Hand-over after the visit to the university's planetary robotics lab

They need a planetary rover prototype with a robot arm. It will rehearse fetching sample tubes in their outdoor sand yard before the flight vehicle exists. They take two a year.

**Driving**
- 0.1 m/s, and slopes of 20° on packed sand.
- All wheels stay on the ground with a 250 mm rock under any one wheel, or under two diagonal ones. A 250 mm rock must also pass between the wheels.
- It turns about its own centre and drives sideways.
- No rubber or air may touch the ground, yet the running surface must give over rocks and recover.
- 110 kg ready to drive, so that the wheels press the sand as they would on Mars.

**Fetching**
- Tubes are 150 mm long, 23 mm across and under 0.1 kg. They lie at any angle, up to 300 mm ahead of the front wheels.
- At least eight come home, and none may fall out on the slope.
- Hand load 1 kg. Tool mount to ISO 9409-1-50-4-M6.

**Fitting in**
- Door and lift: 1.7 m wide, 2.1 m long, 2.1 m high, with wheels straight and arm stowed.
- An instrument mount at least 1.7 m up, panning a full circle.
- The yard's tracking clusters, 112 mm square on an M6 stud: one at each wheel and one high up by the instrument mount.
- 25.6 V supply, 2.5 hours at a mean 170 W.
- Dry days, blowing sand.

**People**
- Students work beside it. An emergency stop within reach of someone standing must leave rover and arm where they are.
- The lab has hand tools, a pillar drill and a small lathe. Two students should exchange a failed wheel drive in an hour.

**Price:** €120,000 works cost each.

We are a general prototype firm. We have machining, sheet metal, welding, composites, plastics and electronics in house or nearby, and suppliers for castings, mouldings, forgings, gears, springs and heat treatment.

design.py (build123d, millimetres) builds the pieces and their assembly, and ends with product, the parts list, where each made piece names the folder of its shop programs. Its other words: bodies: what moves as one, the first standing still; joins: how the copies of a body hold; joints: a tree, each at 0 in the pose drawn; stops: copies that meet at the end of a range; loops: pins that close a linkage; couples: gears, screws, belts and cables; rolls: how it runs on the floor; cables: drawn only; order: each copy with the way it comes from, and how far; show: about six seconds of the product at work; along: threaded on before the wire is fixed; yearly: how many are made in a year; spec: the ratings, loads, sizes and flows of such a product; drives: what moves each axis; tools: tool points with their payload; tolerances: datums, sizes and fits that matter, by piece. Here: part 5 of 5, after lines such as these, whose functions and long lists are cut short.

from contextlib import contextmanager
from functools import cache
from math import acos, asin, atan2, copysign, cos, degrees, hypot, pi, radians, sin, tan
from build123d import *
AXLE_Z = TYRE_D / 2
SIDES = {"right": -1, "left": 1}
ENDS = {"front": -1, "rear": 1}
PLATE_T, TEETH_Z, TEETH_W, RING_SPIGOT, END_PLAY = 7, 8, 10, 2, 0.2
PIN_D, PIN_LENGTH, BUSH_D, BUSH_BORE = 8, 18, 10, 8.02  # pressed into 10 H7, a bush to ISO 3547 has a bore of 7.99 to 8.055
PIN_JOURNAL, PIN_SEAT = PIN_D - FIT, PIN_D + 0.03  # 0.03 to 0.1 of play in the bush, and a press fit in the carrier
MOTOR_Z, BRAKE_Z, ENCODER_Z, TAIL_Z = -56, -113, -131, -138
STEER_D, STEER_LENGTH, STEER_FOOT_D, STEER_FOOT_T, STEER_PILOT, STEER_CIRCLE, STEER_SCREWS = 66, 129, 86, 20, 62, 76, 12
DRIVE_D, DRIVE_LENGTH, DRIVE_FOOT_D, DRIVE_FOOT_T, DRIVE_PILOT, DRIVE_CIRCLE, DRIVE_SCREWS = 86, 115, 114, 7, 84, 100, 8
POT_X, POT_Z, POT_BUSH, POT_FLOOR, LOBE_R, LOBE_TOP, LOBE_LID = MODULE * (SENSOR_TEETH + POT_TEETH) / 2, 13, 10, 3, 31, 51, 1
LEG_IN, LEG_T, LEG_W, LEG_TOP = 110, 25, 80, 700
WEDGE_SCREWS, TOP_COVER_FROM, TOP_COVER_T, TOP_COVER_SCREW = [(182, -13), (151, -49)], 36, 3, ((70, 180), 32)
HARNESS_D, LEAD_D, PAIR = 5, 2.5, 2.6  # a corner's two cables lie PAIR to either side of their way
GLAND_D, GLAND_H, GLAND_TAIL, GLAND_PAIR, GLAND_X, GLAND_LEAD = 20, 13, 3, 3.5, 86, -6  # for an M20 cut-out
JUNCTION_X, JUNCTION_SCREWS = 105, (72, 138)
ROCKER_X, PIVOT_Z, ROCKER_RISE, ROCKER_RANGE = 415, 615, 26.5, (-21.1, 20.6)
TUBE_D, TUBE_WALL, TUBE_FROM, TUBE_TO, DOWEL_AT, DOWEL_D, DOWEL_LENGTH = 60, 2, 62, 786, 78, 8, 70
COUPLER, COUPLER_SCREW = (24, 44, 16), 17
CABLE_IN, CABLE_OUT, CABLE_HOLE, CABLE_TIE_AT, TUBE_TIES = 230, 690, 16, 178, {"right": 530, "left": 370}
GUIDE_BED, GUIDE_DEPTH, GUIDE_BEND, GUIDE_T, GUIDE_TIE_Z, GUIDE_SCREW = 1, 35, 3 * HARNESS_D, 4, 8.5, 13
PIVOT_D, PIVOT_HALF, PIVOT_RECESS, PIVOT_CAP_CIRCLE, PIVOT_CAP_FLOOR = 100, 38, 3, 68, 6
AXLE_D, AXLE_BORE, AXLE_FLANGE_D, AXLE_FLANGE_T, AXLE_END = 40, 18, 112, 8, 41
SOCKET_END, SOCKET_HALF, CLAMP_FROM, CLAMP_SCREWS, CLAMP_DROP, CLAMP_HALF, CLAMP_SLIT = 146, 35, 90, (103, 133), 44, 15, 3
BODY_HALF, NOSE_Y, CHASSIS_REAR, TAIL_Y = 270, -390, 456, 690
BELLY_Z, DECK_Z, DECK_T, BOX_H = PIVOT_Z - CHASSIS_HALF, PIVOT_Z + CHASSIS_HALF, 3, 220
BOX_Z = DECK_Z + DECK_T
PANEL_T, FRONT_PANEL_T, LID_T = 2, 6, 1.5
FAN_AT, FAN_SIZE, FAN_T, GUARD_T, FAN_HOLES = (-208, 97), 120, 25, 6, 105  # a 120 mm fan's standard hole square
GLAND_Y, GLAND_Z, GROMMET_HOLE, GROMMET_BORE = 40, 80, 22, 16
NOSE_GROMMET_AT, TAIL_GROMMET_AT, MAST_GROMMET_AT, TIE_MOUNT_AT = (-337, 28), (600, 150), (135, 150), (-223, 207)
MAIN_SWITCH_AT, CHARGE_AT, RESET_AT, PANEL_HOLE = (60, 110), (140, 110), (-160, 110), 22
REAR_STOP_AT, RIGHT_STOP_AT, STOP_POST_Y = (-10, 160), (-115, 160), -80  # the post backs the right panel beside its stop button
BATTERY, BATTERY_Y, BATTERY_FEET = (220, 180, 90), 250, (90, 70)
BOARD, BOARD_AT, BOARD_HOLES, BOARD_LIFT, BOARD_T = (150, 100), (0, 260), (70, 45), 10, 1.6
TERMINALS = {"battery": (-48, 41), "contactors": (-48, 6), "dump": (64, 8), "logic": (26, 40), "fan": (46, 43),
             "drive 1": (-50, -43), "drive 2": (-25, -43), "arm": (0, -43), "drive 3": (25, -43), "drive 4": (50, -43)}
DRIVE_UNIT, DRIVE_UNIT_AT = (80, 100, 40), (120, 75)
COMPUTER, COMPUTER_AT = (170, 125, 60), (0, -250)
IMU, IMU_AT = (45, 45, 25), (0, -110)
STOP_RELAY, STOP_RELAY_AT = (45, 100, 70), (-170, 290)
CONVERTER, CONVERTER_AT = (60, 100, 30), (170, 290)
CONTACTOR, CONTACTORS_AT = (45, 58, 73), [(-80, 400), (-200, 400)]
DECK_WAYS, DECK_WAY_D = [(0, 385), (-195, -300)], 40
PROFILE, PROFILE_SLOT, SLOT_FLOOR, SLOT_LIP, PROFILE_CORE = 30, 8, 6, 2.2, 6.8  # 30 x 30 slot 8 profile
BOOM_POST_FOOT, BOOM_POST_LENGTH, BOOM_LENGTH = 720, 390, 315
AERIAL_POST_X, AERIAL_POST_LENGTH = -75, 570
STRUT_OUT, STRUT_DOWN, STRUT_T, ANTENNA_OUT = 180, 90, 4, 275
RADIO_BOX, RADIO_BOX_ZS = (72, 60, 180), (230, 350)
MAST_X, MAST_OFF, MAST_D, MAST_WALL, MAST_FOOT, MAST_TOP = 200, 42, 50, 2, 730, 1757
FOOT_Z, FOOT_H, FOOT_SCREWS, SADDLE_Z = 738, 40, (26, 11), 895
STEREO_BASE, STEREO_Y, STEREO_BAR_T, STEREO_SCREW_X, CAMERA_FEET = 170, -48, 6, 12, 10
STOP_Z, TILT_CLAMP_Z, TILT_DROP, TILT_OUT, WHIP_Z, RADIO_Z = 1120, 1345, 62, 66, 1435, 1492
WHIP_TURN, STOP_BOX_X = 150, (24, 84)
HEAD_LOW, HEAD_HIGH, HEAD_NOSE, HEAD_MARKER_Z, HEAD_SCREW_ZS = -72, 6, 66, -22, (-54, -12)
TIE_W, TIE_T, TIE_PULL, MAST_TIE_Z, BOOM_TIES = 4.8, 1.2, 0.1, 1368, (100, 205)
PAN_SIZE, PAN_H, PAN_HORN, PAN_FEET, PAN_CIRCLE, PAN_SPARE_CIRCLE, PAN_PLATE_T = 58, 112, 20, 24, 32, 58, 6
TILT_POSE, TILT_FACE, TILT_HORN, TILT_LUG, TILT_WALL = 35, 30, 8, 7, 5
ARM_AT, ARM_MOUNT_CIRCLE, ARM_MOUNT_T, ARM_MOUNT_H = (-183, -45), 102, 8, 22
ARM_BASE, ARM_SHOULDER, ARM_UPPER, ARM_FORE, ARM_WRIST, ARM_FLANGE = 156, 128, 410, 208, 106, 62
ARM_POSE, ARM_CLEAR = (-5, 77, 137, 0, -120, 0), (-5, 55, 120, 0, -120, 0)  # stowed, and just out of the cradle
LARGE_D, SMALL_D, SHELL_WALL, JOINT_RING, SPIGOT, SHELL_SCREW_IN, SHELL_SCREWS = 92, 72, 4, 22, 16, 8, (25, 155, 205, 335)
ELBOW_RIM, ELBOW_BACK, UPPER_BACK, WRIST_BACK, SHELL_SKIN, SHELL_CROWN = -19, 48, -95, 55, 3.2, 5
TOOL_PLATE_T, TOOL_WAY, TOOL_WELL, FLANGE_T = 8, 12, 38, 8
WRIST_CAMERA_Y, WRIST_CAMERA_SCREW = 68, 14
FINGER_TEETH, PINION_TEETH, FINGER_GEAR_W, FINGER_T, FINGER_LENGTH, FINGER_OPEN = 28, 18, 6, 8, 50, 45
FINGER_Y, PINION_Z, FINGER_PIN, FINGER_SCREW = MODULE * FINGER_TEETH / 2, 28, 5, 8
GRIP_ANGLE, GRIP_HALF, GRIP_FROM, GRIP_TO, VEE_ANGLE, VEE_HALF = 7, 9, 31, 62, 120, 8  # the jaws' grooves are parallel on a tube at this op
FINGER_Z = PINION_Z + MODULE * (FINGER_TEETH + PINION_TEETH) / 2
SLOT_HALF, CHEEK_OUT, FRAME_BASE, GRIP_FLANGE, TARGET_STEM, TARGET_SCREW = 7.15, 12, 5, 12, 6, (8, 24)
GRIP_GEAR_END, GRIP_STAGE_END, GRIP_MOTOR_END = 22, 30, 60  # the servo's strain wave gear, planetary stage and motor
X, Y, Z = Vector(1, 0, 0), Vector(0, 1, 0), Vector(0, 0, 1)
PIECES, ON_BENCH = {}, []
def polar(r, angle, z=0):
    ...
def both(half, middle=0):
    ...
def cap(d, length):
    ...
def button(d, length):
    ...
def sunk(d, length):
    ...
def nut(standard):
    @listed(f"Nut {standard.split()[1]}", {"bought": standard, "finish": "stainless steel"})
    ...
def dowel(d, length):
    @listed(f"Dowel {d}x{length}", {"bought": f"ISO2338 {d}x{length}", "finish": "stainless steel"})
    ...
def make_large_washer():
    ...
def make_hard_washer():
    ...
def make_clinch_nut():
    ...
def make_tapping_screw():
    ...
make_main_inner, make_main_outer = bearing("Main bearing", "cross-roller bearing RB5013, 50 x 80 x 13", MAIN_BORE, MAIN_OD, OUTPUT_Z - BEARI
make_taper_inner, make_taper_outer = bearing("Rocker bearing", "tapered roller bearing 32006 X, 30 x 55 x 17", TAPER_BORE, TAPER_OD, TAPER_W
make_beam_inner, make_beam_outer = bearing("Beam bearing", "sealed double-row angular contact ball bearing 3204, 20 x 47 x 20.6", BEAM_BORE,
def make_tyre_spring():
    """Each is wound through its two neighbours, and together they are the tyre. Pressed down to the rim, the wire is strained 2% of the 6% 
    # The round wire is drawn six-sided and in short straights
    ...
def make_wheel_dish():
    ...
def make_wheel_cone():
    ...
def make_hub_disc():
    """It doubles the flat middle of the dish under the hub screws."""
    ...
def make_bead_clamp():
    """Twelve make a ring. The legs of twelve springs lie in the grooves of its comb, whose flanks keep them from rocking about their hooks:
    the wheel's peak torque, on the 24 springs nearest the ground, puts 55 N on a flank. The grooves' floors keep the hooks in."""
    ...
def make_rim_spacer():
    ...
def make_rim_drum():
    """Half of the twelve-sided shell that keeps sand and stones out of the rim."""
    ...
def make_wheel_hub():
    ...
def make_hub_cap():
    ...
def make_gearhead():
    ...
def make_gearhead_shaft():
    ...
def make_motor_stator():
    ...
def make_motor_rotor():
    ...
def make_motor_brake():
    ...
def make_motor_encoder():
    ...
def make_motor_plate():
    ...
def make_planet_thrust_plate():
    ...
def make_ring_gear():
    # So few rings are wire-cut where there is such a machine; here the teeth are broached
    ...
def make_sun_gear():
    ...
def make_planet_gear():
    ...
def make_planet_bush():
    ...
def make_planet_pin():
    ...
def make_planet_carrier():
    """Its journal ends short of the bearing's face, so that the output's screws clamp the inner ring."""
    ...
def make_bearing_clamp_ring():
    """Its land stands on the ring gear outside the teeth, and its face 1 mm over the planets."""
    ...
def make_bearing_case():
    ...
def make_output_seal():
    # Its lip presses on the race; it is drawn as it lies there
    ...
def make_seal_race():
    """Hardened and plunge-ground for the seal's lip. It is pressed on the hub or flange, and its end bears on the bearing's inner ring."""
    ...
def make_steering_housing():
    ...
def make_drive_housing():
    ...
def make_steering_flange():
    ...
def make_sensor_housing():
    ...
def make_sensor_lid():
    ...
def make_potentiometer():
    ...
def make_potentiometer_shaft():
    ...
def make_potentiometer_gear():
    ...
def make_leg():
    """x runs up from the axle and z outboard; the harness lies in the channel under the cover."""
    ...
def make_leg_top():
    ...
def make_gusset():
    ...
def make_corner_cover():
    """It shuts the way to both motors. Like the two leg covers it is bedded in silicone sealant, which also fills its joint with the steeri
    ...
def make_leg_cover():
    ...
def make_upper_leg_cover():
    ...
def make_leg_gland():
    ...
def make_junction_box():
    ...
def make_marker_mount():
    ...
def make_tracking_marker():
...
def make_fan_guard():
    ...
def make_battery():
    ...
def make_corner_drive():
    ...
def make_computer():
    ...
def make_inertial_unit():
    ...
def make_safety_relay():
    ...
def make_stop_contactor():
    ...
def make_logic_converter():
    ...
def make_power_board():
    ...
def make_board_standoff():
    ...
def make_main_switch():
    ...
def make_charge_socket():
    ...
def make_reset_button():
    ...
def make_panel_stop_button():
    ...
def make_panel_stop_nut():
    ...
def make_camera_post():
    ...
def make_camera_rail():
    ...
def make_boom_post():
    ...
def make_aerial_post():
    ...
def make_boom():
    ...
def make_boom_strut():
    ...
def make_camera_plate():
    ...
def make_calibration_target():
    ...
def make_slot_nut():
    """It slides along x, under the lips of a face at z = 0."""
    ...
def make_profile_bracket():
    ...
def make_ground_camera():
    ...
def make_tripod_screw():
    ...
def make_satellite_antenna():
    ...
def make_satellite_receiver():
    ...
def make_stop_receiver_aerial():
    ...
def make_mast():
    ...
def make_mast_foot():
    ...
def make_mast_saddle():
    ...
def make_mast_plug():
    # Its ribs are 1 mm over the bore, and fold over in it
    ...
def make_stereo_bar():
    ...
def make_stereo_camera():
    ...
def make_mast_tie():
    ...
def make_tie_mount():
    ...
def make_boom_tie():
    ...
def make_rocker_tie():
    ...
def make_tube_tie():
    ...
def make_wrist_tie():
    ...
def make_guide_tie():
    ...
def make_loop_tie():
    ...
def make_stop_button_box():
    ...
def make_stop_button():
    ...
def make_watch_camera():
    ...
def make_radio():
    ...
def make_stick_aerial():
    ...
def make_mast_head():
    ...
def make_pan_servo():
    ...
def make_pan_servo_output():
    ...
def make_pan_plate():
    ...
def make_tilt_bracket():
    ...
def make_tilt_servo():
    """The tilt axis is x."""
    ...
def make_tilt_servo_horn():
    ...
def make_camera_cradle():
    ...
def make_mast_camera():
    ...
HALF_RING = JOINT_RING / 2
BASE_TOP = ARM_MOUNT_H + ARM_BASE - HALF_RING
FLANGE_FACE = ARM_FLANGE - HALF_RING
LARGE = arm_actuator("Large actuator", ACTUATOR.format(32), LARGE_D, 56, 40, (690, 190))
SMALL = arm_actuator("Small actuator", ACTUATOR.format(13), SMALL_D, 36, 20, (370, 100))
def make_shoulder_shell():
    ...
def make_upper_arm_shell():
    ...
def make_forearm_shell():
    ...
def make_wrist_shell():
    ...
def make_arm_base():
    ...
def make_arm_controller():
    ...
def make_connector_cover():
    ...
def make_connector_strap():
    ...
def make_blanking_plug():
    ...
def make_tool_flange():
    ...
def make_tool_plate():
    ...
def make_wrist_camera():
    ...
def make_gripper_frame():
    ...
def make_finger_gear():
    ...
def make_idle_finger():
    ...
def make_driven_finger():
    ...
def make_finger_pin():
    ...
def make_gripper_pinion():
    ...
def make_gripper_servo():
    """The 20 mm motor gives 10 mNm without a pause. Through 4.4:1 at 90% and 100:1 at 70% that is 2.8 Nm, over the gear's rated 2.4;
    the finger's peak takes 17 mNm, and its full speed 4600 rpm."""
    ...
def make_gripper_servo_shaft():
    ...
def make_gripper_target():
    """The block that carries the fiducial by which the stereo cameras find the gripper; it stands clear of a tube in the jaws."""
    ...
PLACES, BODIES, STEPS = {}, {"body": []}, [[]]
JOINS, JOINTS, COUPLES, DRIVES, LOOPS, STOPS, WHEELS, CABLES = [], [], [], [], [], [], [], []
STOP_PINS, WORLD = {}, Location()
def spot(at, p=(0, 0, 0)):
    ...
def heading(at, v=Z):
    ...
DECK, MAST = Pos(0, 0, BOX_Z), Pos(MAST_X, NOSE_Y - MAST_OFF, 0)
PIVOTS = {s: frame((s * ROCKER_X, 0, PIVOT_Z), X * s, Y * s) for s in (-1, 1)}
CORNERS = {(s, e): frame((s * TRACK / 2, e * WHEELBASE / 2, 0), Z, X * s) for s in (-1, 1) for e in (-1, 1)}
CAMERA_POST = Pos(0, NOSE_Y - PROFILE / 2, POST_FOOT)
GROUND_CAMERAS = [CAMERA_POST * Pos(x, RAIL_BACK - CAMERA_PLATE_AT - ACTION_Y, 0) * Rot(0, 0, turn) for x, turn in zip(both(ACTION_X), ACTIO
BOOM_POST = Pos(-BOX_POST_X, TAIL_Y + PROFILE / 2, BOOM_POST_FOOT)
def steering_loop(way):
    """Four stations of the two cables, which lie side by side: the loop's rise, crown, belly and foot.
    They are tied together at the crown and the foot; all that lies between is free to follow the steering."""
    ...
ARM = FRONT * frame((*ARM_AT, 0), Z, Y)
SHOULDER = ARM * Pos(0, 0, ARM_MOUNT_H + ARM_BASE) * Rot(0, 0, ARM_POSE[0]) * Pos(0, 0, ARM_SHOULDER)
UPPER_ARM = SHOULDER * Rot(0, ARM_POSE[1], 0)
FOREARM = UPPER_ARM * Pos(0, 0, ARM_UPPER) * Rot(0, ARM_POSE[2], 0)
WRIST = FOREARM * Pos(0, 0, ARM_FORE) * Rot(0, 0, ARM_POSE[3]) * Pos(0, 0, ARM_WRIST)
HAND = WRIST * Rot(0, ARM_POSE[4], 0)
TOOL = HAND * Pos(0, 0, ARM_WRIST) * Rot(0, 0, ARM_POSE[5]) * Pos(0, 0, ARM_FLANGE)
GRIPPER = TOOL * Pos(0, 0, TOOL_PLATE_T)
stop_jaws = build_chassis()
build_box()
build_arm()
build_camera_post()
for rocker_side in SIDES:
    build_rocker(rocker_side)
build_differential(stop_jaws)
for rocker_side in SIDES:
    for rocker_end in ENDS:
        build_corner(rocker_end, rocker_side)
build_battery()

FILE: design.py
# ======== Harness
# Battery rail: 25.6 V from the battery (own BMS and 40 A fuse), through the main switch to the power board; 2 x 4 mm2, 20 A.
# Logic rail: 25.6 V, fused 7.5 A on the board: computer, safety relay, fan and the converter. It stays on in a stop.
# Motor rail: 25.6 V, fused 20 A, behind two contactors in series: four corner drives (2 x 2.5 mm2, 7 A peak each) and the arm (12 A peak).
# The rover steers, drives and reaches in turn, so the rail gives 14 A at most.
# 12 V rail: converter, 8 A: radio, satellite receiver and tilt servo. 5 V: the computer's USB, for cameras, inertial unit and rocker sensors.
# Each corner drive feeds one steering and one wheel motor (3.5 A peak) and both brakes by the power cable, and reads both
# encoders and the potentiometer by the signal cable. Both are parted at the coupler under the rocker tube's cap, and end in the leg's
# junction box, from which short leads go on. Their slim keyed plugs are staggered, and pass the bushes and, with its guide out, the plate.
# The rocker's loop is held by the body's gland and a tie on the tube; the steering's loop by the tie on the guide and the leg's gland.
# Between its two loop ties the steering's loop has 288 of cable and spans 251 on the far stop; it bends on over four diameters.
# The three mushroom buttons, joined in series at the safety relay, and the radio stop open both its channels, and each channel drops its own contactor: motors and
# brake coils lose their supply, and the spring-applied brakes close. After power-up or a stop, only the blue reset button in the rear panel
# closes them again; both mirror contacts lie in its loop, so a welded contactor bars the start. The rail is then charged through 2.7 ohms
# and a resettable fuse, 10 A at most, until a timer closes the board's relay 0.1 s later. The drives are enabled after that.
# The mast servos' supplies and their bus go by the safety relay's terminals.
# The arm's controller feeds the six actuators in a chain through their slip rings, and at its end the gripper and wrist camera.
# In a stop the second contactor's NC poles put 1 ohm across the rail, into which the arm's motors
# brake through their drivers' diodes as it sinks; it is switched off in its cradle. Each tracking marker has its own cell.


def cable(d, *legs, finish="black rubber"):
    """Each leg is a body, a frame and points in it."""
    points = [(body, Vector(spot(at, p[0] if len(p) == 2 else p)), heading(at, p[1]) if len(p) == 2 else None) for body, at, *ps in legs for p in map(tuple, ps)]
    through = []
    for k, (body, p, way) in enumerate(points):
        before, after = p - points[max(k - 1, 0)][1], points[min(k + 1, len(points) - 1)][1] - p
        if way or k in (0, len(points) - 1):
            through.append([body, spot(WORLD, p), way or heading(WORLD, before + after)])
            continue
        shares = [0.97 if n in (0, len(points) - 1) or points[n][2] else 0.49 for n in (k - 1, k + 1)]
        reach = min(5 * d * tan(radians(before.get_angle(after) / 2)) + 1, shares[0] * before.length, shares[1] * after.length)
        through += [[body, spot(WORLD, p + run.normalized() * reach * side), heading(WORLD, run)] for run, side in ((before, -1), (after, 1))]
    CABLES.append({"d": d, "finish": finish, "through": through})


def socket(size, at, side, along, high):
    """From a deck unit's socket, out and up to the given height over the deck."""
    x, y = at[0] + side * (size[0] / 2 + 6), at[1] + along
    return [(x, y, 15), (x + side * 26, y, 15), (x + side * 26, y, high)]


def terminal(name, high, aside=0):
    x, y = (a + b for a, b in zip(BOARD_AT, TERMINALS[name]))
    return [(x + aside, y, BOARD_LIFT + BOARD_T), (x + aside, y, high)]


def wire_corner(end, side):
    s, e = SIDES[side], ENDS[end]
    way, leg, rocker, corner = s * e, f"{end} {side} leg", f"{side} rocker", CORNERS[s, e]
    guide, block_top, block_low = corner * Pos(0, 0, STEER_PLATE_Z) * guide_seat(way).location, AXLE_Z + JUNCTION_X + 14, AXLE_Z + JUNCTION_X - 14
    gland_top, gland_low = LEG_TOP + LEG_T + TOP_COVER_T + GLAND_H, LEG_TOP + LEG_T - GLAND_TAIL
    run, skin, sockets, r = along_rocker(way, 1), -(TUBE_D + HARNESS_D) / 2, TUBE_TO - COUPLER[2], GUIDE_BEND
    rise, crown, belly, foot = (corner * at for at in steering_loop(way))
    inboard, upper, lower = (0, -17), (16, 9), (-16, 9)  # three lanes in the tube: up from its axis, and outboard
    for k in (-1, 1):
        o, y = k * PAIR, e * (GLAND_Y + k * GLAND_PAIR)
        lane = lambda at, up, z: along_rocker(way, at, up + o, z)

        def fold(at, a, b, sense):
            """A turn from one lane into another: the slack that lets the coupler come out."""
            start, stop = lane(at + o, *a), lane(at + o, *b)
            return (start, run * sense), ((start + stop) / 2 + run * sense * (stop - start).length / 2, stop - start), (stop, -run * sense)

        cable(HARNESS_D, ("body", DECK, *socket(DRIVE_UNIT, (s * DRIVE_UNIT_AT[0], 0), s, y, GLAND_Z), ((s * (BODY_HALF + GLAND_H), y, GLAND_Z), X * s)),
              ("body", WORLD, ((s * (ROCKER_X - 80), e * 80, PIVOT_Z + 45 + o), (s * 0.3, e, -0.3))),  # the loop that lets the rocker swing
              (rocker, PIVOTS[s], (lane(SOCKET_END, 0, -PIVOT_HALF - 8), run + Z * 0.8), *[(lane(at, 0, skin), run) for at in both(TIE_W, CABLE_TIE_AT)],
               (lane(CABLE_IN - r, 0, skin - r), run), (lane(CABLE_IN, 0, skin), Z), (lane(CABLE_IN + r, *inboard), run),
               *fold(CABLE_OUT - 130, inboard, upper, 1), *fold(CABLE_OUT - 170, upper, lower, -1), (lane(CABLE_OUT + 30, *lower), run), (lane(sockets, -10, 0), run)))
        y, free, tied = -way * k * GLAND_PAIR, ((o, 0, 0), Z), [((o, 0, z), Z) for z in both(TIE_W / 2)]
        cable(HARNESS_D, (rocker, PIVOTS[s], (lane(sockets, 10, 0), -run), (lane(CABLE_OUT + 30, *upper), -run), *fold(CABLE_OUT - 50, upper, inboard, -1),
                          (lane(CABLE_OUT - 30, *inboard), run), (lane(CABLE_OUT, 0, 13), Z), (lane(CABLE_OUT, 0, TUBE_D / 2), Z)),
              (rocker, guide, ((GUIDE_WAY - r, -way * o, -GUIDE_DEPTH - HARNESS_D / 2), X), ((GUIDE_WAY, -way * o, r - GUIDE_DEPTH - HARNESS_D / 2), Z), ((GUIDE_WAY, -way * o, GUIDE_TIE_Z + TIE_W), Z)),
              (rocker, rise, free), (rocker, crown, *tied), (leg, belly, free), (leg, foot, *tied),
              (leg, corner, ((GLAND_X, y, gland_top), -Z), ((GLAND_X, y, gland_low), -Z), ((GLAND_X + r, y, gland_low - r), X), ((127 - r, y, gland_low - r), X),
               ((127, y, gland_low - 2 * r), -Z), (127, y, block_top)))
    head = LEG_TOP + LEG_T + STEER_LENGTH
    low = head + TAIL_Z + 3
    for y, tail in ((-3, [(15, low)]), (0, [(25, low), (16, low + 14)]), (3, [(21, low), (21, low + 44), (16, low + 56)])):  # encoder, brake and motor of the steering
        beside = y - 11 * way
        cable(LEAD_D, (leg, corner, (121, y - 8 * way, block_top), (121, beside, 712), (82, beside, 712), (64, y, low), *[(x, y, z) for x, z in tail]))
    x = GLAND_X + GLAND_LEAD
    cable(LEAD_D, (leg, corner, (121, 11 * way, block_top), (121, 11 * way, 710), (x + 12, 11 * way, 710), (x, 0, 710), ((x, 0, gland_low), Z), (x, 0, 765), (POT_X, 0, 810), (POT_X, 0, head + POT_Z - 28)))
    low = LEG_IN - DRIVE_LENGTH - TAIL_Z
    for y, x, r in ((-4, low - 4, 15), (0, low - 10, 16), (4, low - 53, 16)):  # encoder, brake and motor of the wheel
        tail = [(x, y, AXLE_Z + r - 0.5)] if x > LEG_IN else [(127, y, AXLE_Z + 19), (x + 12, y, AXLE_Z + 19), (x, y, AXLE_Z + r - 0.5)]
        cable(LEAD_D, (leg, corner, (tail[0][0], y, block_low), *tail))

def wire_body():
    inside = lambda d, *points, **more: cable(d, ("body", DECK, *points), **more)
    plug, way_y, back = (BATTERY_Y + BATTERY[1] / 2 + 12, BELLY_Z + 80 - BOX_Z), DECK_WAYS[0][1], TAIL_Y - 30
    for x, (to_x, z) in ((-9, MAIN_SWITCH_AT), (9, CHARGE_AT)):
        inside(7, (x, *plug), (x, way_y + 4, plug[1]), (x, way_y + 4, z), (to_x + 4, back - 60, z), (to_x + 4, back, z), finish="red rubber")
    inside(7, (MAIN_SWITCH_AT[0] - 5, back, MAIN_SWITCH_AT[1]), (MAIN_SWITCH_AT[0] - 5, back - 50, MAIN_SWITCH_AT[1]), *terminal("battery", 110)[::-1], finish="red rubber")
    for k, at in enumerate(DRIVE_UNITS):
        s = copysign(1, at[0])
        inside(5, *terminal(f"drive {(2, 1, 3, 4)[k]}", 66 + 8 * (at[1] < 0)), *socket(DRIVE_UNIT, at, -s, 30, 66 + 8 * (at[1] < 0))[::-1])
        inside(4, *socket(COMPUTER, COMPUTER_AT, s, 30 + at[1] / 8, 92 + at[1] / 15), *socket(DRIVE_UNIT, at, -s, 10, 92 + at[1] / 15)[::-1], finish="grey rubber")
    for o, size, at, side, high in ((0, COMPUTER, COMPUTER_AT, 1, 110), (-4, STOP_RELAY, STOP_RELAY_AT, 1, 84), (4, CONVERTER, CONVERTER_AT, -1, 60)):
        inside(4, *terminal("logic", high, o), *socket(size, at, side, 5, high)[::-1])
    first, second = CONTACTORS_AT
    inside(5, *terminal("contactors", 56, -3.6), *socket(CONTACTOR, first, 1, -14, 56)[::-1], finish="red rubber")
    inside(5, socket(CONTACTOR, first, -1, 16, 0)[0], socket(CONTACTOR, second, 1, 16, 0)[0], finish="red rubber")
    inside(5, *terminal("contactors", 92, 3.6), *socket(CONTACTOR, second, 1, -16, 92)[::-1], finish="red rubber")
    inside(4, *terminal("dump", 100), *socket(CONTACTOR, second, 1, -6, 100)[::-1])
    for at, side, along in ((first, -1, 33), (second, 1, 38)):  # coil and mirror contact
        inside(3, *socket(STOP_RELAY, STOP_RELAY_AT, 1, along, 60), *socket(CONTACTOR, at, side, 5, 60)[::-1])
    inside(3, *socket(CONVERTER, CONVERTER_AT, -1, 38, 96), *socket(STOP_RELAY, STOP_RELAY_AT, 1, 22, 96)[::-1])
    inside(3, *socket(COMPUTER, COMPUTER_AT, -1, 50, 104), *socket(STOP_RELAY, STOP_RELAY_AT, -1, -30, 104)[::-1], finish="grey rubber")
    x, z = RESET_AT
    inside(3, *socket(STOP_RELAY, STOP_RELAY_AT, -1, 12, z), (x, 400, z), (x, back, z), finish="blue rubber")
    x, z = REAR_STOP_AT
    inside(3, *socket(STOP_RELAY, STOP_RELAY_AT, -1, -2, z), (x, 500, z), (x, back, z))
    y, z = RIGHT_STOP_AT
    inside(3, *socket(STOP_RELAY, STOP_RELAY_AT, -1, -16, z), (-195, y, z), (30 - BODY_HALF, y, z))
    inside(3, *terminal("fan", 170), (-255, FAN_AT[0], 185), (-255, FAN_AT[0], FAN_AT[1] + FAN_SIZE / 2))
    inside(3, *socket(IMU, IMU_AT, 1, -10, 76), *socket(COMPUTER, COMPUTER_AT, 1, 50, 76)[::-1])
    for s in (-1, 1):  # the rocker sensors, through the hollow axles
        z = PIVOT_Z - BOX_Z
        x, y = DECK_WAYS[1][0] + 8, DECK_WAYS[1][1] + 5 * s
        inside(3, (s * (ROCKER_X + AXLE_END - 16.5), 0, z), (s * 5, 0, z), (s * 5, -100, z), (x, y, z), (x, y, 60), *socket(COMPUTER, COMPUTER_AT, -1, -10 + 4 * s, 60)[::-1])
    base = (ARM_AT[0], NOSE_Y - ARM_MOUNT_H, PIVOT_Z + ARM_AT[1] - BOX_Z)
    for o, start, high in ((-3, terminal("arm", 122), 122), (3, socket(COMPUTER, COMPUTER_AT, -1, -45, 70), 70)):
        x, y = DECK_WAYS[1][0] - 6 + o, DECK_WAYS[1][1]
        inside(5, *start, (x, y, high), (x, y, base[2]), (base[0] + o, NOSE_Y + 30, base[2]), (base[0] + o, *base[1:]))
    y, z = TAIL_GROMMET_AT
    receiver = spot(BOOM_POST * Pos(0, 0, -BOX_Z), (-25, PROFILE / 2 - RADIO_BOX[1] - 9, 260))
    for o, start in ((-3, socket(CONVERTER, CONVERTER_AT, 1, 30, z - 3)), (3, socket(COMPUTER, COMPUTER_AT, -1, 5, z + 3))):
        inside(4, *start, (-200, y, z + o), (-300 + o, y, z + o), (-300 + o, y, receiver[2] + 5 * o), (receiver[0], receiver[1], receiver[2] + 5 * o), finish="blue rubber")
    inside(3, *socket(STOP_RELAY, STOP_RELAY_AT, -1, 30, z), (-220, y + 5, z), (-288, y + 5, z), (-288, y + 5, 240), (AERIAL_POST_X - 25, TAIL_Y - 5, 240),
           (AERIAL_POST_X - 25, TAIL_Y - 5, BOOM_POST_FOOT + AERIAL_POST_LENGTH - BOX_Z))

    cable(3, ("body", BOOM_POST, (-50, -25, sum(RADIO_BOX_ZS) / 2 + RADIO_BOX[2] / 2), (-50, -25, BOOM_POST_LENGTH + PROFILE + 4), (-80, 0, BOOM_POST_LENGTH + PROFILE + 4),
              (14 - ANTENNA_OUT, 0, BOOM_POST_LENGTH + PROFILE + 4)))
    for o, camera in zip(both(2), GROUND_CAMERAS):
        x, y = DECK_WAYS[1][0] + o, DECK_WAYS[1][1] - 13
        cable(3, ("body", DECK, *socket(COMPUTER, COMPUTER_AT, -1, -32 + o, 48), (x, y, 48), (x, y, BELLY_Z - BOX_Z - 25)),
              ("body", CAMERA_POST, (o - 24, 0, 100), (o - 24, -20, -60)), ("body", camera, (-20, 42, -66), (-20, 17, -66)))

    def up_the_mast(k, start, *points, finish="black rubber"):
        x, z = (a + b for a, b in zip(MAST_GROMMET_AT, polar(5, 360 / 7 * k)))
        cable(3.5, ("body", DECK, *start(z), (x, NOSE_Y + 45, z), (x, NOSE_Y - 22 - 2 * k, z)), ("body", MAST, *points[:-1]), points[-1], finish=finish)

    from_computer = lambda along: lambda z: socket(COMPUTER, COMPUTER_AT, 1, along, z)
    from_relay = lambda along: lambda z: socket(STOP_RELAY, STOP_RELAY_AT, 1, along, z)
    climb = lambda angle, top: (polar(34, angle, 930), polar(34, angle, top))
    eye = FOOT_Z + FOOT_H + STEREO_BAR_T + 14.5
    up_the_mast(4, from_computer(-45), (-STEREO_BASE / 2, 0, eye), ("body", MAST, (-STEREO_BASE / 2, STEREO_Y + 21, eye)), finish="white rubber")
    up_the_mast(6, from_computer(-37), (-30, -34, 838), (35, -34, 838), (60, 5, 835), (STEREO_BASE / 2, 5, eye), ("body", MAST, (STEREO_BASE / 2, STEREO_Y + 21, eye)), finish="white rubber")
    up_the_mast(0, from_relay(-35), *climb(255, 980), (30, -25, 1010), (54, 0, 1040), ("body", MAST, (54, 0, STOP_Z - 36)), finish="white rubber")
    up_the_mast(1, from_relay(-25), *climb(235, 1660), (-42, -12, 1680), (-46, -12, MAST_TOP + HEAD_HIGH + 8), ("body", MAST, (-PAN_SIZE / 2, -12, MAST_TOP + HEAD_HIGH + 8)), finish="white rubber")
    up_the_mast(2, from_computer(-29), *climb(268, 970), (40, -32, 1000), (108, -15, 1050), ("body", MAST, (108, -15, STOP_Z - 12)))
    cable(2.5, ("body", MAST, polar(45, WHIP_TURN, WHIP_Z + 11), polar(45, WHIP_TURN, WHIP_Z + 26), polar(50, 115, RADIO_Z - 15), polar(50, 115, RADIO_Z)))
    y, z = NOSE_GROMMET_AT  # the radio's two cables go round the nose, and along the lid's edge to the mast
    edge = BOX_H + LID_T + 2.5
    for o, start, run, finish in (
        (-3, [*socket(COMPUTER, COMPUTER_AT, -1, -52, 15)[:2], (-150, y - 3, z)], [(-292, NOSE_Y - 30, z), (-230, NOSE_Y - 80, 80), (-220, NOSE_Y - 80, edge + 22), (-165, NOSE_Y + 12, edge + 22)], "blue rubber"),
        (3, [*socket(CONVERTER, CONVERTER_AT, -1, -30, 132), (-150, y + 3, 132), (-150, y + 3, z)], [(-290, NOSE_Y + 5, z + 40), (-280, NOSE_Y + 5, edge + 12), (-200, NOSE_Y + 18, edge + 12)], "black rubber"),
    ):
        cable(4, ("body", DECK, *start, (-292, y + o, z), *run, (-110, NOSE_Y + 15 + o, edge), (110, NOSE_Y + 15 + o, edge)),
              ("body", MAST, polar(35, 112 - 2 * o, BOX_Z + edge), polar(35, 120 - 2 * o, MAST_TIE_Z + 10), polar(47, 100 - 2 * o, 1420), polar(47, 100 - 2 * o, RADIO_Z)), finish=finish)
    tilt = MAST * Pos(0, -TILT_OUT, TILT_CLAMP_Z - TILT_DROP)
    up_the_mast(5, from_relay(-15), *climb(245, 1170), (TILT_FACE + 20, -TILT_OUT, 1215), ("body", tilt, (TILT_FACE + 20, 0, -12)))
    up_the_mast(3, from_computer(-21), polar(34, 222, 930), (polar(34, 222, 1200), Z), ("mast camera", tilt, ((-21, 0, 0), X)))


def wire_arm():
    low, high, r = ARM_MOUNT_H + 70, BASE_TOP - 40, 24  # a coil of slack: the first actuator's keyed plug goes in outside the base
    coil = [(polar(r, 35 + 90 * k, low + 13 + 1.8 * k), polar(1, 125 + 90 * k)) for k in range(6)]
    cable(4, ("body", ARM, (polar(r, 0, low), Z), *coil, (polar(r, 160, high), Z)))
    out = HALF_RING + SPIGOT
    cable(4, ("shoulder", SHOULDER, (0, 8, out - ARM_SHOULDER), (0, 8, -28)))
    cable(4, ("upper arm", UPPER_ARM, (0, ELBOW_RIM - JOINT_RING - SPIGOT, 0), (0, -76, 0), (0, -68, 170), (0, -68, ARM_UPPER - 28)))
    cable(4, ("forearm", FOREARM, (0, ELBOW_RIM + SPIGOT, 0), (0, 18, 0), (0, 16, 85), (0, 0, 150), (0, 0, ARM_FORE - HALF_RING - 20)))
    cable(3, ("wrist", WRIST, (0, 12, out - ARM_WRIST), (0, 12, -66), (0, 43, -30), (0, 43, 0), (0, HALF_RING + 20, 0)))
    cable(3, ("hand", HAND, (0, -out, 0), (0, -41, 0), (0, -41, 30), (0, -12, 62), (0, -12, ARM_WRIST - HALF_RING - 20)))
    start = lambda x: [(x, 0, SPIGOT - FLANGE_FACE), ((x, 0, TOOL_PLATE_T + 8), Z), (x, 0, TOOL_PLATE_T + 16)]
    tail, z = CHEEK_OUT + GRIP_MOTOR_END, TOOL_PLATE_T + PINION_Z
    cable(2.5, ("gripper", TOOL, *start(-1.5), (-1.5, -50, TOOL_PLATE_T + 16), (tail + 16, -30, TOOL_PLATE_T + 20), (tail + 16, FINGER_Y, z), (tail, FINGER_Y, z)))
    y = WRIST_CAMERA_Y + 21
    cable(2.5, ("gripper", TOOL, *start(1.5), (1.5, 50, TOOL_PLATE_T + 16), (34, 60, TOOL_PLATE_T + 10), (34, y, -30), (21, y, -30)))


wire_body()
wire_arm()
for rocker_side in SIDES:
    for rocker_end in ENDS:
        wire_corner(rocker_end, rocker_side)


def copies(make):
    return [at * make() for at in PLACES[make.name]]


if __name__ == "__main__":
    assembly = Compound(children=[
        *copies(make_side_plate),  # Side plate
        *copies(make_corner_post),  # Corner post
        *copies(make_bulkhead),  # Bulkhead
        *copies(make_front_plate),  # Front plate
        *copies(make_rear_plate),  # Rear plate
        *copies(make_rocker_axle),  # Rocker axle
        *copies(make_axle_seal_race),  # Axle seal race
        *copies(make_rocker_angle_sensor),  # Rocker angle sensor
        *copies(make_floor),  # Floor
        *copies(make_differential_stub),  # Differential stub
        *copies(make_stop_jaw),  # Stop jaw
        *copies(make_deck),  # Deck
        *copies(make_clinch_nut),  # Clinch nut
        *copies(make_box_post),  # Box post
        *copies(make_front_panel),  # Front panel
        *copies(make_tie_mount),  # Tie mount
        *copies(make_front_grommet),  # Front grommet
        *copies(make_mast_foot),  # Mast foot
        *copies(make_mast_saddle),  # Mast saddle
        *copies(make_mast),  # Mast
        *copies(make_mast_plug),  # Mast plug
        *copies(make_stereo_bar),  # Stereo bar
        *copies(make_stereo_camera),  # Stereo camera
        *copies(make_stop_button_box),  # Stop button box
        *copies(make_stop_button),  # Stop button
        *copies(make_watch_camera),  # Watch camera
        *copies(make_tilt_bracket),  # Tilt bracket
        *copies(make_tilt_servo),  # Tilt servo
        *copies(make_tilt_servo_horn),  # Tilt servo horn
        *copies(make_camera_cradle),  # Camera cradle
        *copies(make_mast_camera),  # Mast camera
        *copies(make_stick_aerial),  # Stick aerial
        *copies(make_radio),  # Radio
        *copies(make_mast_tie),  # Mast tie
        *copies(make_mast_head),  # Mast head
        *copies(make_pan_servo),  # Pan servo
        *copies(make_pan_servo_output),  # Pan servo output
        *copies(make_pan_plate),  # Pan plate
        *copies(make_tracking_marker),  # Tracking marker
        *copies(make_computer),  # Computer
        *copies(make_inertial_unit),  # Inertial unit
        *copies(make_safety_relay),  # Safety relay
        *copies(make_logic_converter),  # Logic converter
        *copies(make_stop_contactor),  # Stop contactor
        *copies(make_corner_drive),  # Corner drive
        *copies(make_beam_hood),  # Beam hood
        *copies(make_board_standoff),  # Board standoff
        *copies(make_power_board),  # Power board
        *copies(make_rear_panel),  # Rear panel
        *copies(make_main_switch),  # Main switch
        *copies(make_charge_socket),  # Charge socket
        *copies(make_reset_button),  # Reset button
        *copies(make_panel_stop_button),  # Panel stop button
        *copies(make_panel_stop_nut),  # Panel stop nut
        *copies(make_right_panel),  # Right panel
        *copies(make_body_gland),  # Body gland
        *copies(make_grommet),  # Grommet
        *copies(make_left_panel),  # Left panel
        *copies(make_fan),  # Fan
        *copies(make_fan_filter),  # Fan filter
        *copies(make_fan_guard),  # Fan guard
        *copies(make_boom_post),  # Boom post
        *copies(make_aerial_post),  # Aerial post
        *copies(make_stop_receiver_aerial),  # Stop receiver aerial
        *copies(make_slot_nut),  # Slot nut
        *copies(make_boom),  # Boom
        *copies(make_large_washer),  # Large washer
        *copies(make_satellite_antenna),  # Satellite antenna
        *copies(make_boom_strut),  # Boom strut
        *copies(make_satellite_receiver),  # Satellite receiver
        *copies(make_boom_tie),  # Boom tie
        *copies(make_lid),  # Lid
        *copies(make_tube_rack),  # Tube rack
        *copies(make_arm_base),  # Arm base
        *copies(make_arm_controller),  # Arm controller
        *copies(make_connector_cover),  # Connector cover
        *copies(make_connector_strap),  # Connector strap
        *copies(LARGE[0]),  # Large actuator case
        *copies(LARGE[1]),  # Large actuator output
        *copies(make_shoulder_shell),  # Shoulder shell
        *copies(make_upper_arm_shell),  # Upper arm shell
        *copies(make_forearm_shell),  # Forearm shell
        *copies(SMALL[0]),  # Small actuator case
        *copies(SMALL[1]),  # Small actuator output
        *copies(make_wrist_shell),  # Wrist shell
        *copies(make_tool_flange),  # Tool flange
        *copies(make_blanking_plug),  # Blanking plug
        *copies(make_wrist_tie),  # Wrist tie
        *copies(make_tool_plate),  # Tool plate
        *copies(make_gripper_frame),  # Gripper frame
        *copies(make_small_cable_bush),  # Small cable bush
        *copies(make_finger_gear),  # Finger gear
        *copies(make_driven_finger),  # Driven finger
        *copies(make_finger_pin),  # Finger pin
        *copies(make_idle_finger),  # Idle finger
        *copies(make_gripper_servo),  # Gripper servo
        *copies(make_gripper_servo_shaft),  # Gripper servo shaft
        *copies(make_gripper_pinion),  # Gripper pinion
        *copies(make_gripper_target),  # Gripper target
        *copies(make_wrist_camera),  # Wrist camera
        *copies(make_arm_cradle),  # Arm cradle
        *copies(make_camera_post),  # Camera post
        *copies(make_camera_rail),  # Camera rail
        *copies(make_profile_bracket),  # Profile bracket
        *copies(make_camera_plate),  # Camera plate
        *copies(make_calibration_target),  # Calibration target
        *copies(make_ground_camera),  # Ground camera
        *copies(make_tripod_screw),  # Tripod screw
        *copies(make_pivot_housing),  # Pivot housing
        *copies(make_axle_seal),  # Axle seal
        *copies(make_taper_inner),  # Rocker bearing inner ring
        *copies(make_taper_outer),  # Rocker bearing outer ring
        *copies(make_bearing_spacer),  # Bearing spacer
        *copies(make_rocker_tube),  # Rocker tube
        *copies(make_tube_sleeve),  # Tube sleeve
        *copies(make_steering_plate),  # Steering plate
        *copies(make_cable_bush),  # Cable bush
        *copies(make_cable_guide),  # Cable guide
        *copies(make_guide_tie),  # Guide tie
        *copies(make_rocker_tie),  # Rocker tie
        *copies(make_tube_tie),  # Tube tie
        *copies(make_tube_cap),  # Tube cap
        *copies(make_harness_coupler),  # Harness coupler
        *copies(make_tube_dowel),  # Tube dowel
        *copies(make_rod_lug),  # Rod lug
        *copies(make_mirrored_steering_plate),  # Mirrored steering plate
        *copies(make_axle_locknut),  # Axle locknut
        *copies(make_pivot_cap),  # Pivot cap
        *copies(make_sensor_magnet),  # Sensor magnet
        *copies(make_differential_beam),  # Differential beam
        *copies(make_beam_inner),  # Beam bearing inner ring
        *copies(make_beam_outer),  # Beam bearing outer ring
        *copies(make_bearing_keeper),  # Bearing keeper
        *copies(make_hard_washer),  # Hard washer
        *copies(make_tie_rod),  # Tie rod
        *copies(make_rod_end_eye),  # Rod end eye
        *copies(make_rod_end_ball),  # Rod end ball
        *copies(make_leg),  # Leg
        *copies(make_gusset),  # Gusset
        *copies(make_leg_top),  # Leg top
        *copies(make_corner_cover),  # Corner cover
        *copies(make_tapping_screw),  # Tapping screw
        *copies(make_leg_gland),  # Leg gland
        *copies(make_junction_box),  # Junction box
        *copies(make_steering_housing),  # Steering housing
        *copies(make_motor_plate),  # Motor plate
        *copies(make_gearhead),  # Gearhead
        *copies(make_gearhead_shaft),  # Gearhead shaft
        *copies(make_motor_stator),  # Motor stator
        *copies(make_motor_rotor),  # Motor rotor
        *copies(make_motor_brake),  # Motor brake
        *copies(make_motor_encoder),  # Motor encoder
        *copies(make_planet_thrust_plate),  # Planet thrust plate
        *copies(make_sun_gear),  # Sun gear
        *copies(make_ring_gear),  # Ring gear
        *copies(make_planet_gear),  # Planet gear
        *copies(make_planet_bush),  # Planet bush
        *copies(make_bearing_case),  # Bearing case
        *copies(make_output_seal),  # Output seal
        *copies(make_main_inner),  # Main bearing inner ring
        *copies(make_main_outer),  # Main bearing outer ring
        *copies(make_bearing_clamp_ring),  # Bearing clamp ring
        *copies(make_planet_carrier),  # Planet carrier
        *copies(make_planet_pin),  # Planet pin
        *copies(make_steering_flange),  # Steering flange
        *copies(make_seal_race),  # Seal race
        *copies(make_sensor_housing),  # Sensor housing
        *copies(make_potentiometer),  # Steering potentiometer
        *copies(make_potentiometer_shaft),  # Potentiometer shaft
        *copies(make_potentiometer_gear),  # Potentiometer gear
        *copies(make_sensor_lid),  # Sensor lid
        *copies(make_drive_housing),  # Drive housing
        *copies(make_wheel_hub),  # Wheel hub
        *copies(make_hub_cap),  # Hub cap
        *copies(make_wheel_cone),  # Wheel cone
        *copies(make_rim_spacer),  # Rim spacer
        *copies(make_rim_drum),  # Rim drum
        *copies(make_wheel_dish),  # Wheel dish
        *copies(make_tyre_spring),  # Tyre spring
        *copies(make_bead_clamp),  # Bead clamp
        *copies(make_hub_disc),  # Hub disc
        *copies(make_leg_cover),  # Leg cover
        *copies(make_upper_leg_cover),  # Upper leg cover
        *copies(make_marker_mount),  # Marker mount
        *copies(make_loop_tie),  # Loop tie
        *copies(make_battery_tray),  # Battery tray
        *copies(make_battery),  # Battery
        *copies(button(3, 8)),  # Button screw M3x8
        *copies(button(3, 10)),  # Button screw M3x10
        *copies(button(4, 8)),  # Button screw M4x8
        *copies(button(4, 12)),  # Button screw M4x12
        *copies(button(4, 16)),  # Button screw M4x16
        *copies(button(5, 12)),  # Button screw M5x12
        *copies(button(5, 16)),  # Button screw M5x16
        *copies(cap(4, 12)),  # Cap screw M4x12
        *copies(cap(4, 20)),  # Cap screw M4x20
        *copies(cap(4, 30)),  # Cap screw M4x30
        *copies(cap(4, 40)),  # Cap screw M4x40
        *copies(cap(4, 45)),  # Cap screw M4x45
        *copies(cap(5, 12)),  # Cap screw M5x12
        *copies(cap(5, 16)),  # Cap screw M5x16
        *copies(cap(6, 12)),  # Cap screw M6x12
        *copies(cap(6, 16)),  # Cap screw M6x16
        *copies(cap(6, 20)),  # Cap screw M6x20
        *copies(cap(6, 25)),  # Cap screw M6x25
        *copies(cap(6, 30)),  # Cap screw M6x30
        *copies(cap(6, 40)),  # Cap screw M6x40
        *copies(cap(6, 80)),  # Cap screw M6x80
        *copies(cap(8, 16)),  # Cap screw M8x16
        *copies(cap(8, 30)),  # Cap screw M8x30
        *copies(cap(8, 45)),  # Cap screw M8x45
        *copies(cap(10, 45)),  # Cap screw M10x45
        *copies(sunk(3, 10)),  # Countersunk screw M3x10
        *copies(sunk(3, 12)),  # Countersunk screw M3x12
        *copies(sunk(4, 12)),  # Countersunk screw M4x12
        *copies(sunk(4, 35)),  # Countersunk screw M4x35
        *copies(sunk(5, 16)),  # Countersunk screw M5x16
        *copies(dowel(5, 12)),  # Dowel 5x12
        *copies(dowel(6, 16)),  # Dowel 6x16
        *copies(dowel(6, 28)),  # Dowel 6x28
        *copies(dowel(8, 16)),  # Dowel 8x16
        *copies(dowel(10, 20)),  # Dowel 10x20
        *copies(dowel(10, 35)),  # Dowel 10x35
        *copies(nut("ISO10511 M4")),  # Nut M4
        *copies(nut("ISO10511 M6")),  # Nut M6
        *copies(nut("ISO4035 M10")),  # Nut M10
        *copies(nut("ISO4035 M10x0.75")),  # Nut M10x0.75
    ])


def steer(angle):
    """All four wheels set for a turn on the spot."""
    return {f"{end} {side} steering": s * e * angle for side, s in SIDES.items() for end, e in ENDS.items()}


def arm_at(*angles):
    return {f"arm {k + 1}": angle - ARM_POSE[k] for k, angle in enumerate(angles)}


product = {
    "name": "Sample fetch rover breadboard: four-wheeled planetary rover robot with a six-axis arm",
    "yearly": 2,
    "pieces": PIECES,
    "bodies": BODIES,
    "joins": JOINS,
    "joints": JOINTS,
    "stops": STOPS,
    "loops": LOOPS,
    "couples": COUPLES,
    "drives": DRIVES,
    "tools": [{"on": "Gripper frame-1", "at": spot(GRIPPER, (0, 0, FINGER_Z + FINGER_LENGTH)), "payload_kg": 1}],
    "rolls": {"along": [0, -1, 0], "wheels": WHEELS},
    "cables": CABLES,
    "order": STEPS[0],
    "tolerances": {
        "Planet pin": {"features": [{"at": [PIN_JOURNAL / 2, 0, TEETH_W / 2], "size": "h6", "ra": 0.4}, {"at": [PIN_SEAT / 2, 0, (TEETH_W + PIN_LENGTH) / 2], "size": "h6"}]},
        "together": [["Leg", "Gusset"], ["Leg top", "Gusset"]],  # each corner is screwed up square, reamed through its gussets, and stays a set
    },
    "show": [
        {"move": {"roll": 500, "mast pan": 180, **arm_at(*ARM_CLEAR)}, "seconds": 1.2},
        {"move": {**arm_at(0, 0, -58, 0, -32, 90), "grip": FINGER_OPEN, "mast tilt": 20}, "seconds": 1.2},
        {"move": {"grip": GRIP_ANGLE}, "seconds": 0.3},
        {"move": {**arm_at(-30, 25, 10, 90, -70, 0), "mast tilt": 0, "mast pan": 0}, "seconds": 0.8},
        {"move": arm_at(-7, 72, 56, -4, 87, 85), "seconds": 0.8},
        {"move": arm_at(-7, 75, 71, -4, 68, 85), "seconds": 0.4},
        {"move": {"grip": 2 * GRIP_ANGLE}, "seconds": 0.2},
        {"move": arm_at(-5, 50, 80, 0, 0, 0), "seconds": 0.6},
        {"move": {**arm_at(*ARM_CLEAR), "grip": 0, **steer(20)}, "seconds": 0.6},
        {"move": {**arm_at(*ARM_POSE), **steer(50)}, "seconds": 0.6},
    ],
    "spec": {
        "grams": 110000,
        "volts": 25.6,
        "watts": 170,
        "run_hours": 2.5,
        "mates": [["Tool flange-1", "PCD 50"]],
    },
}
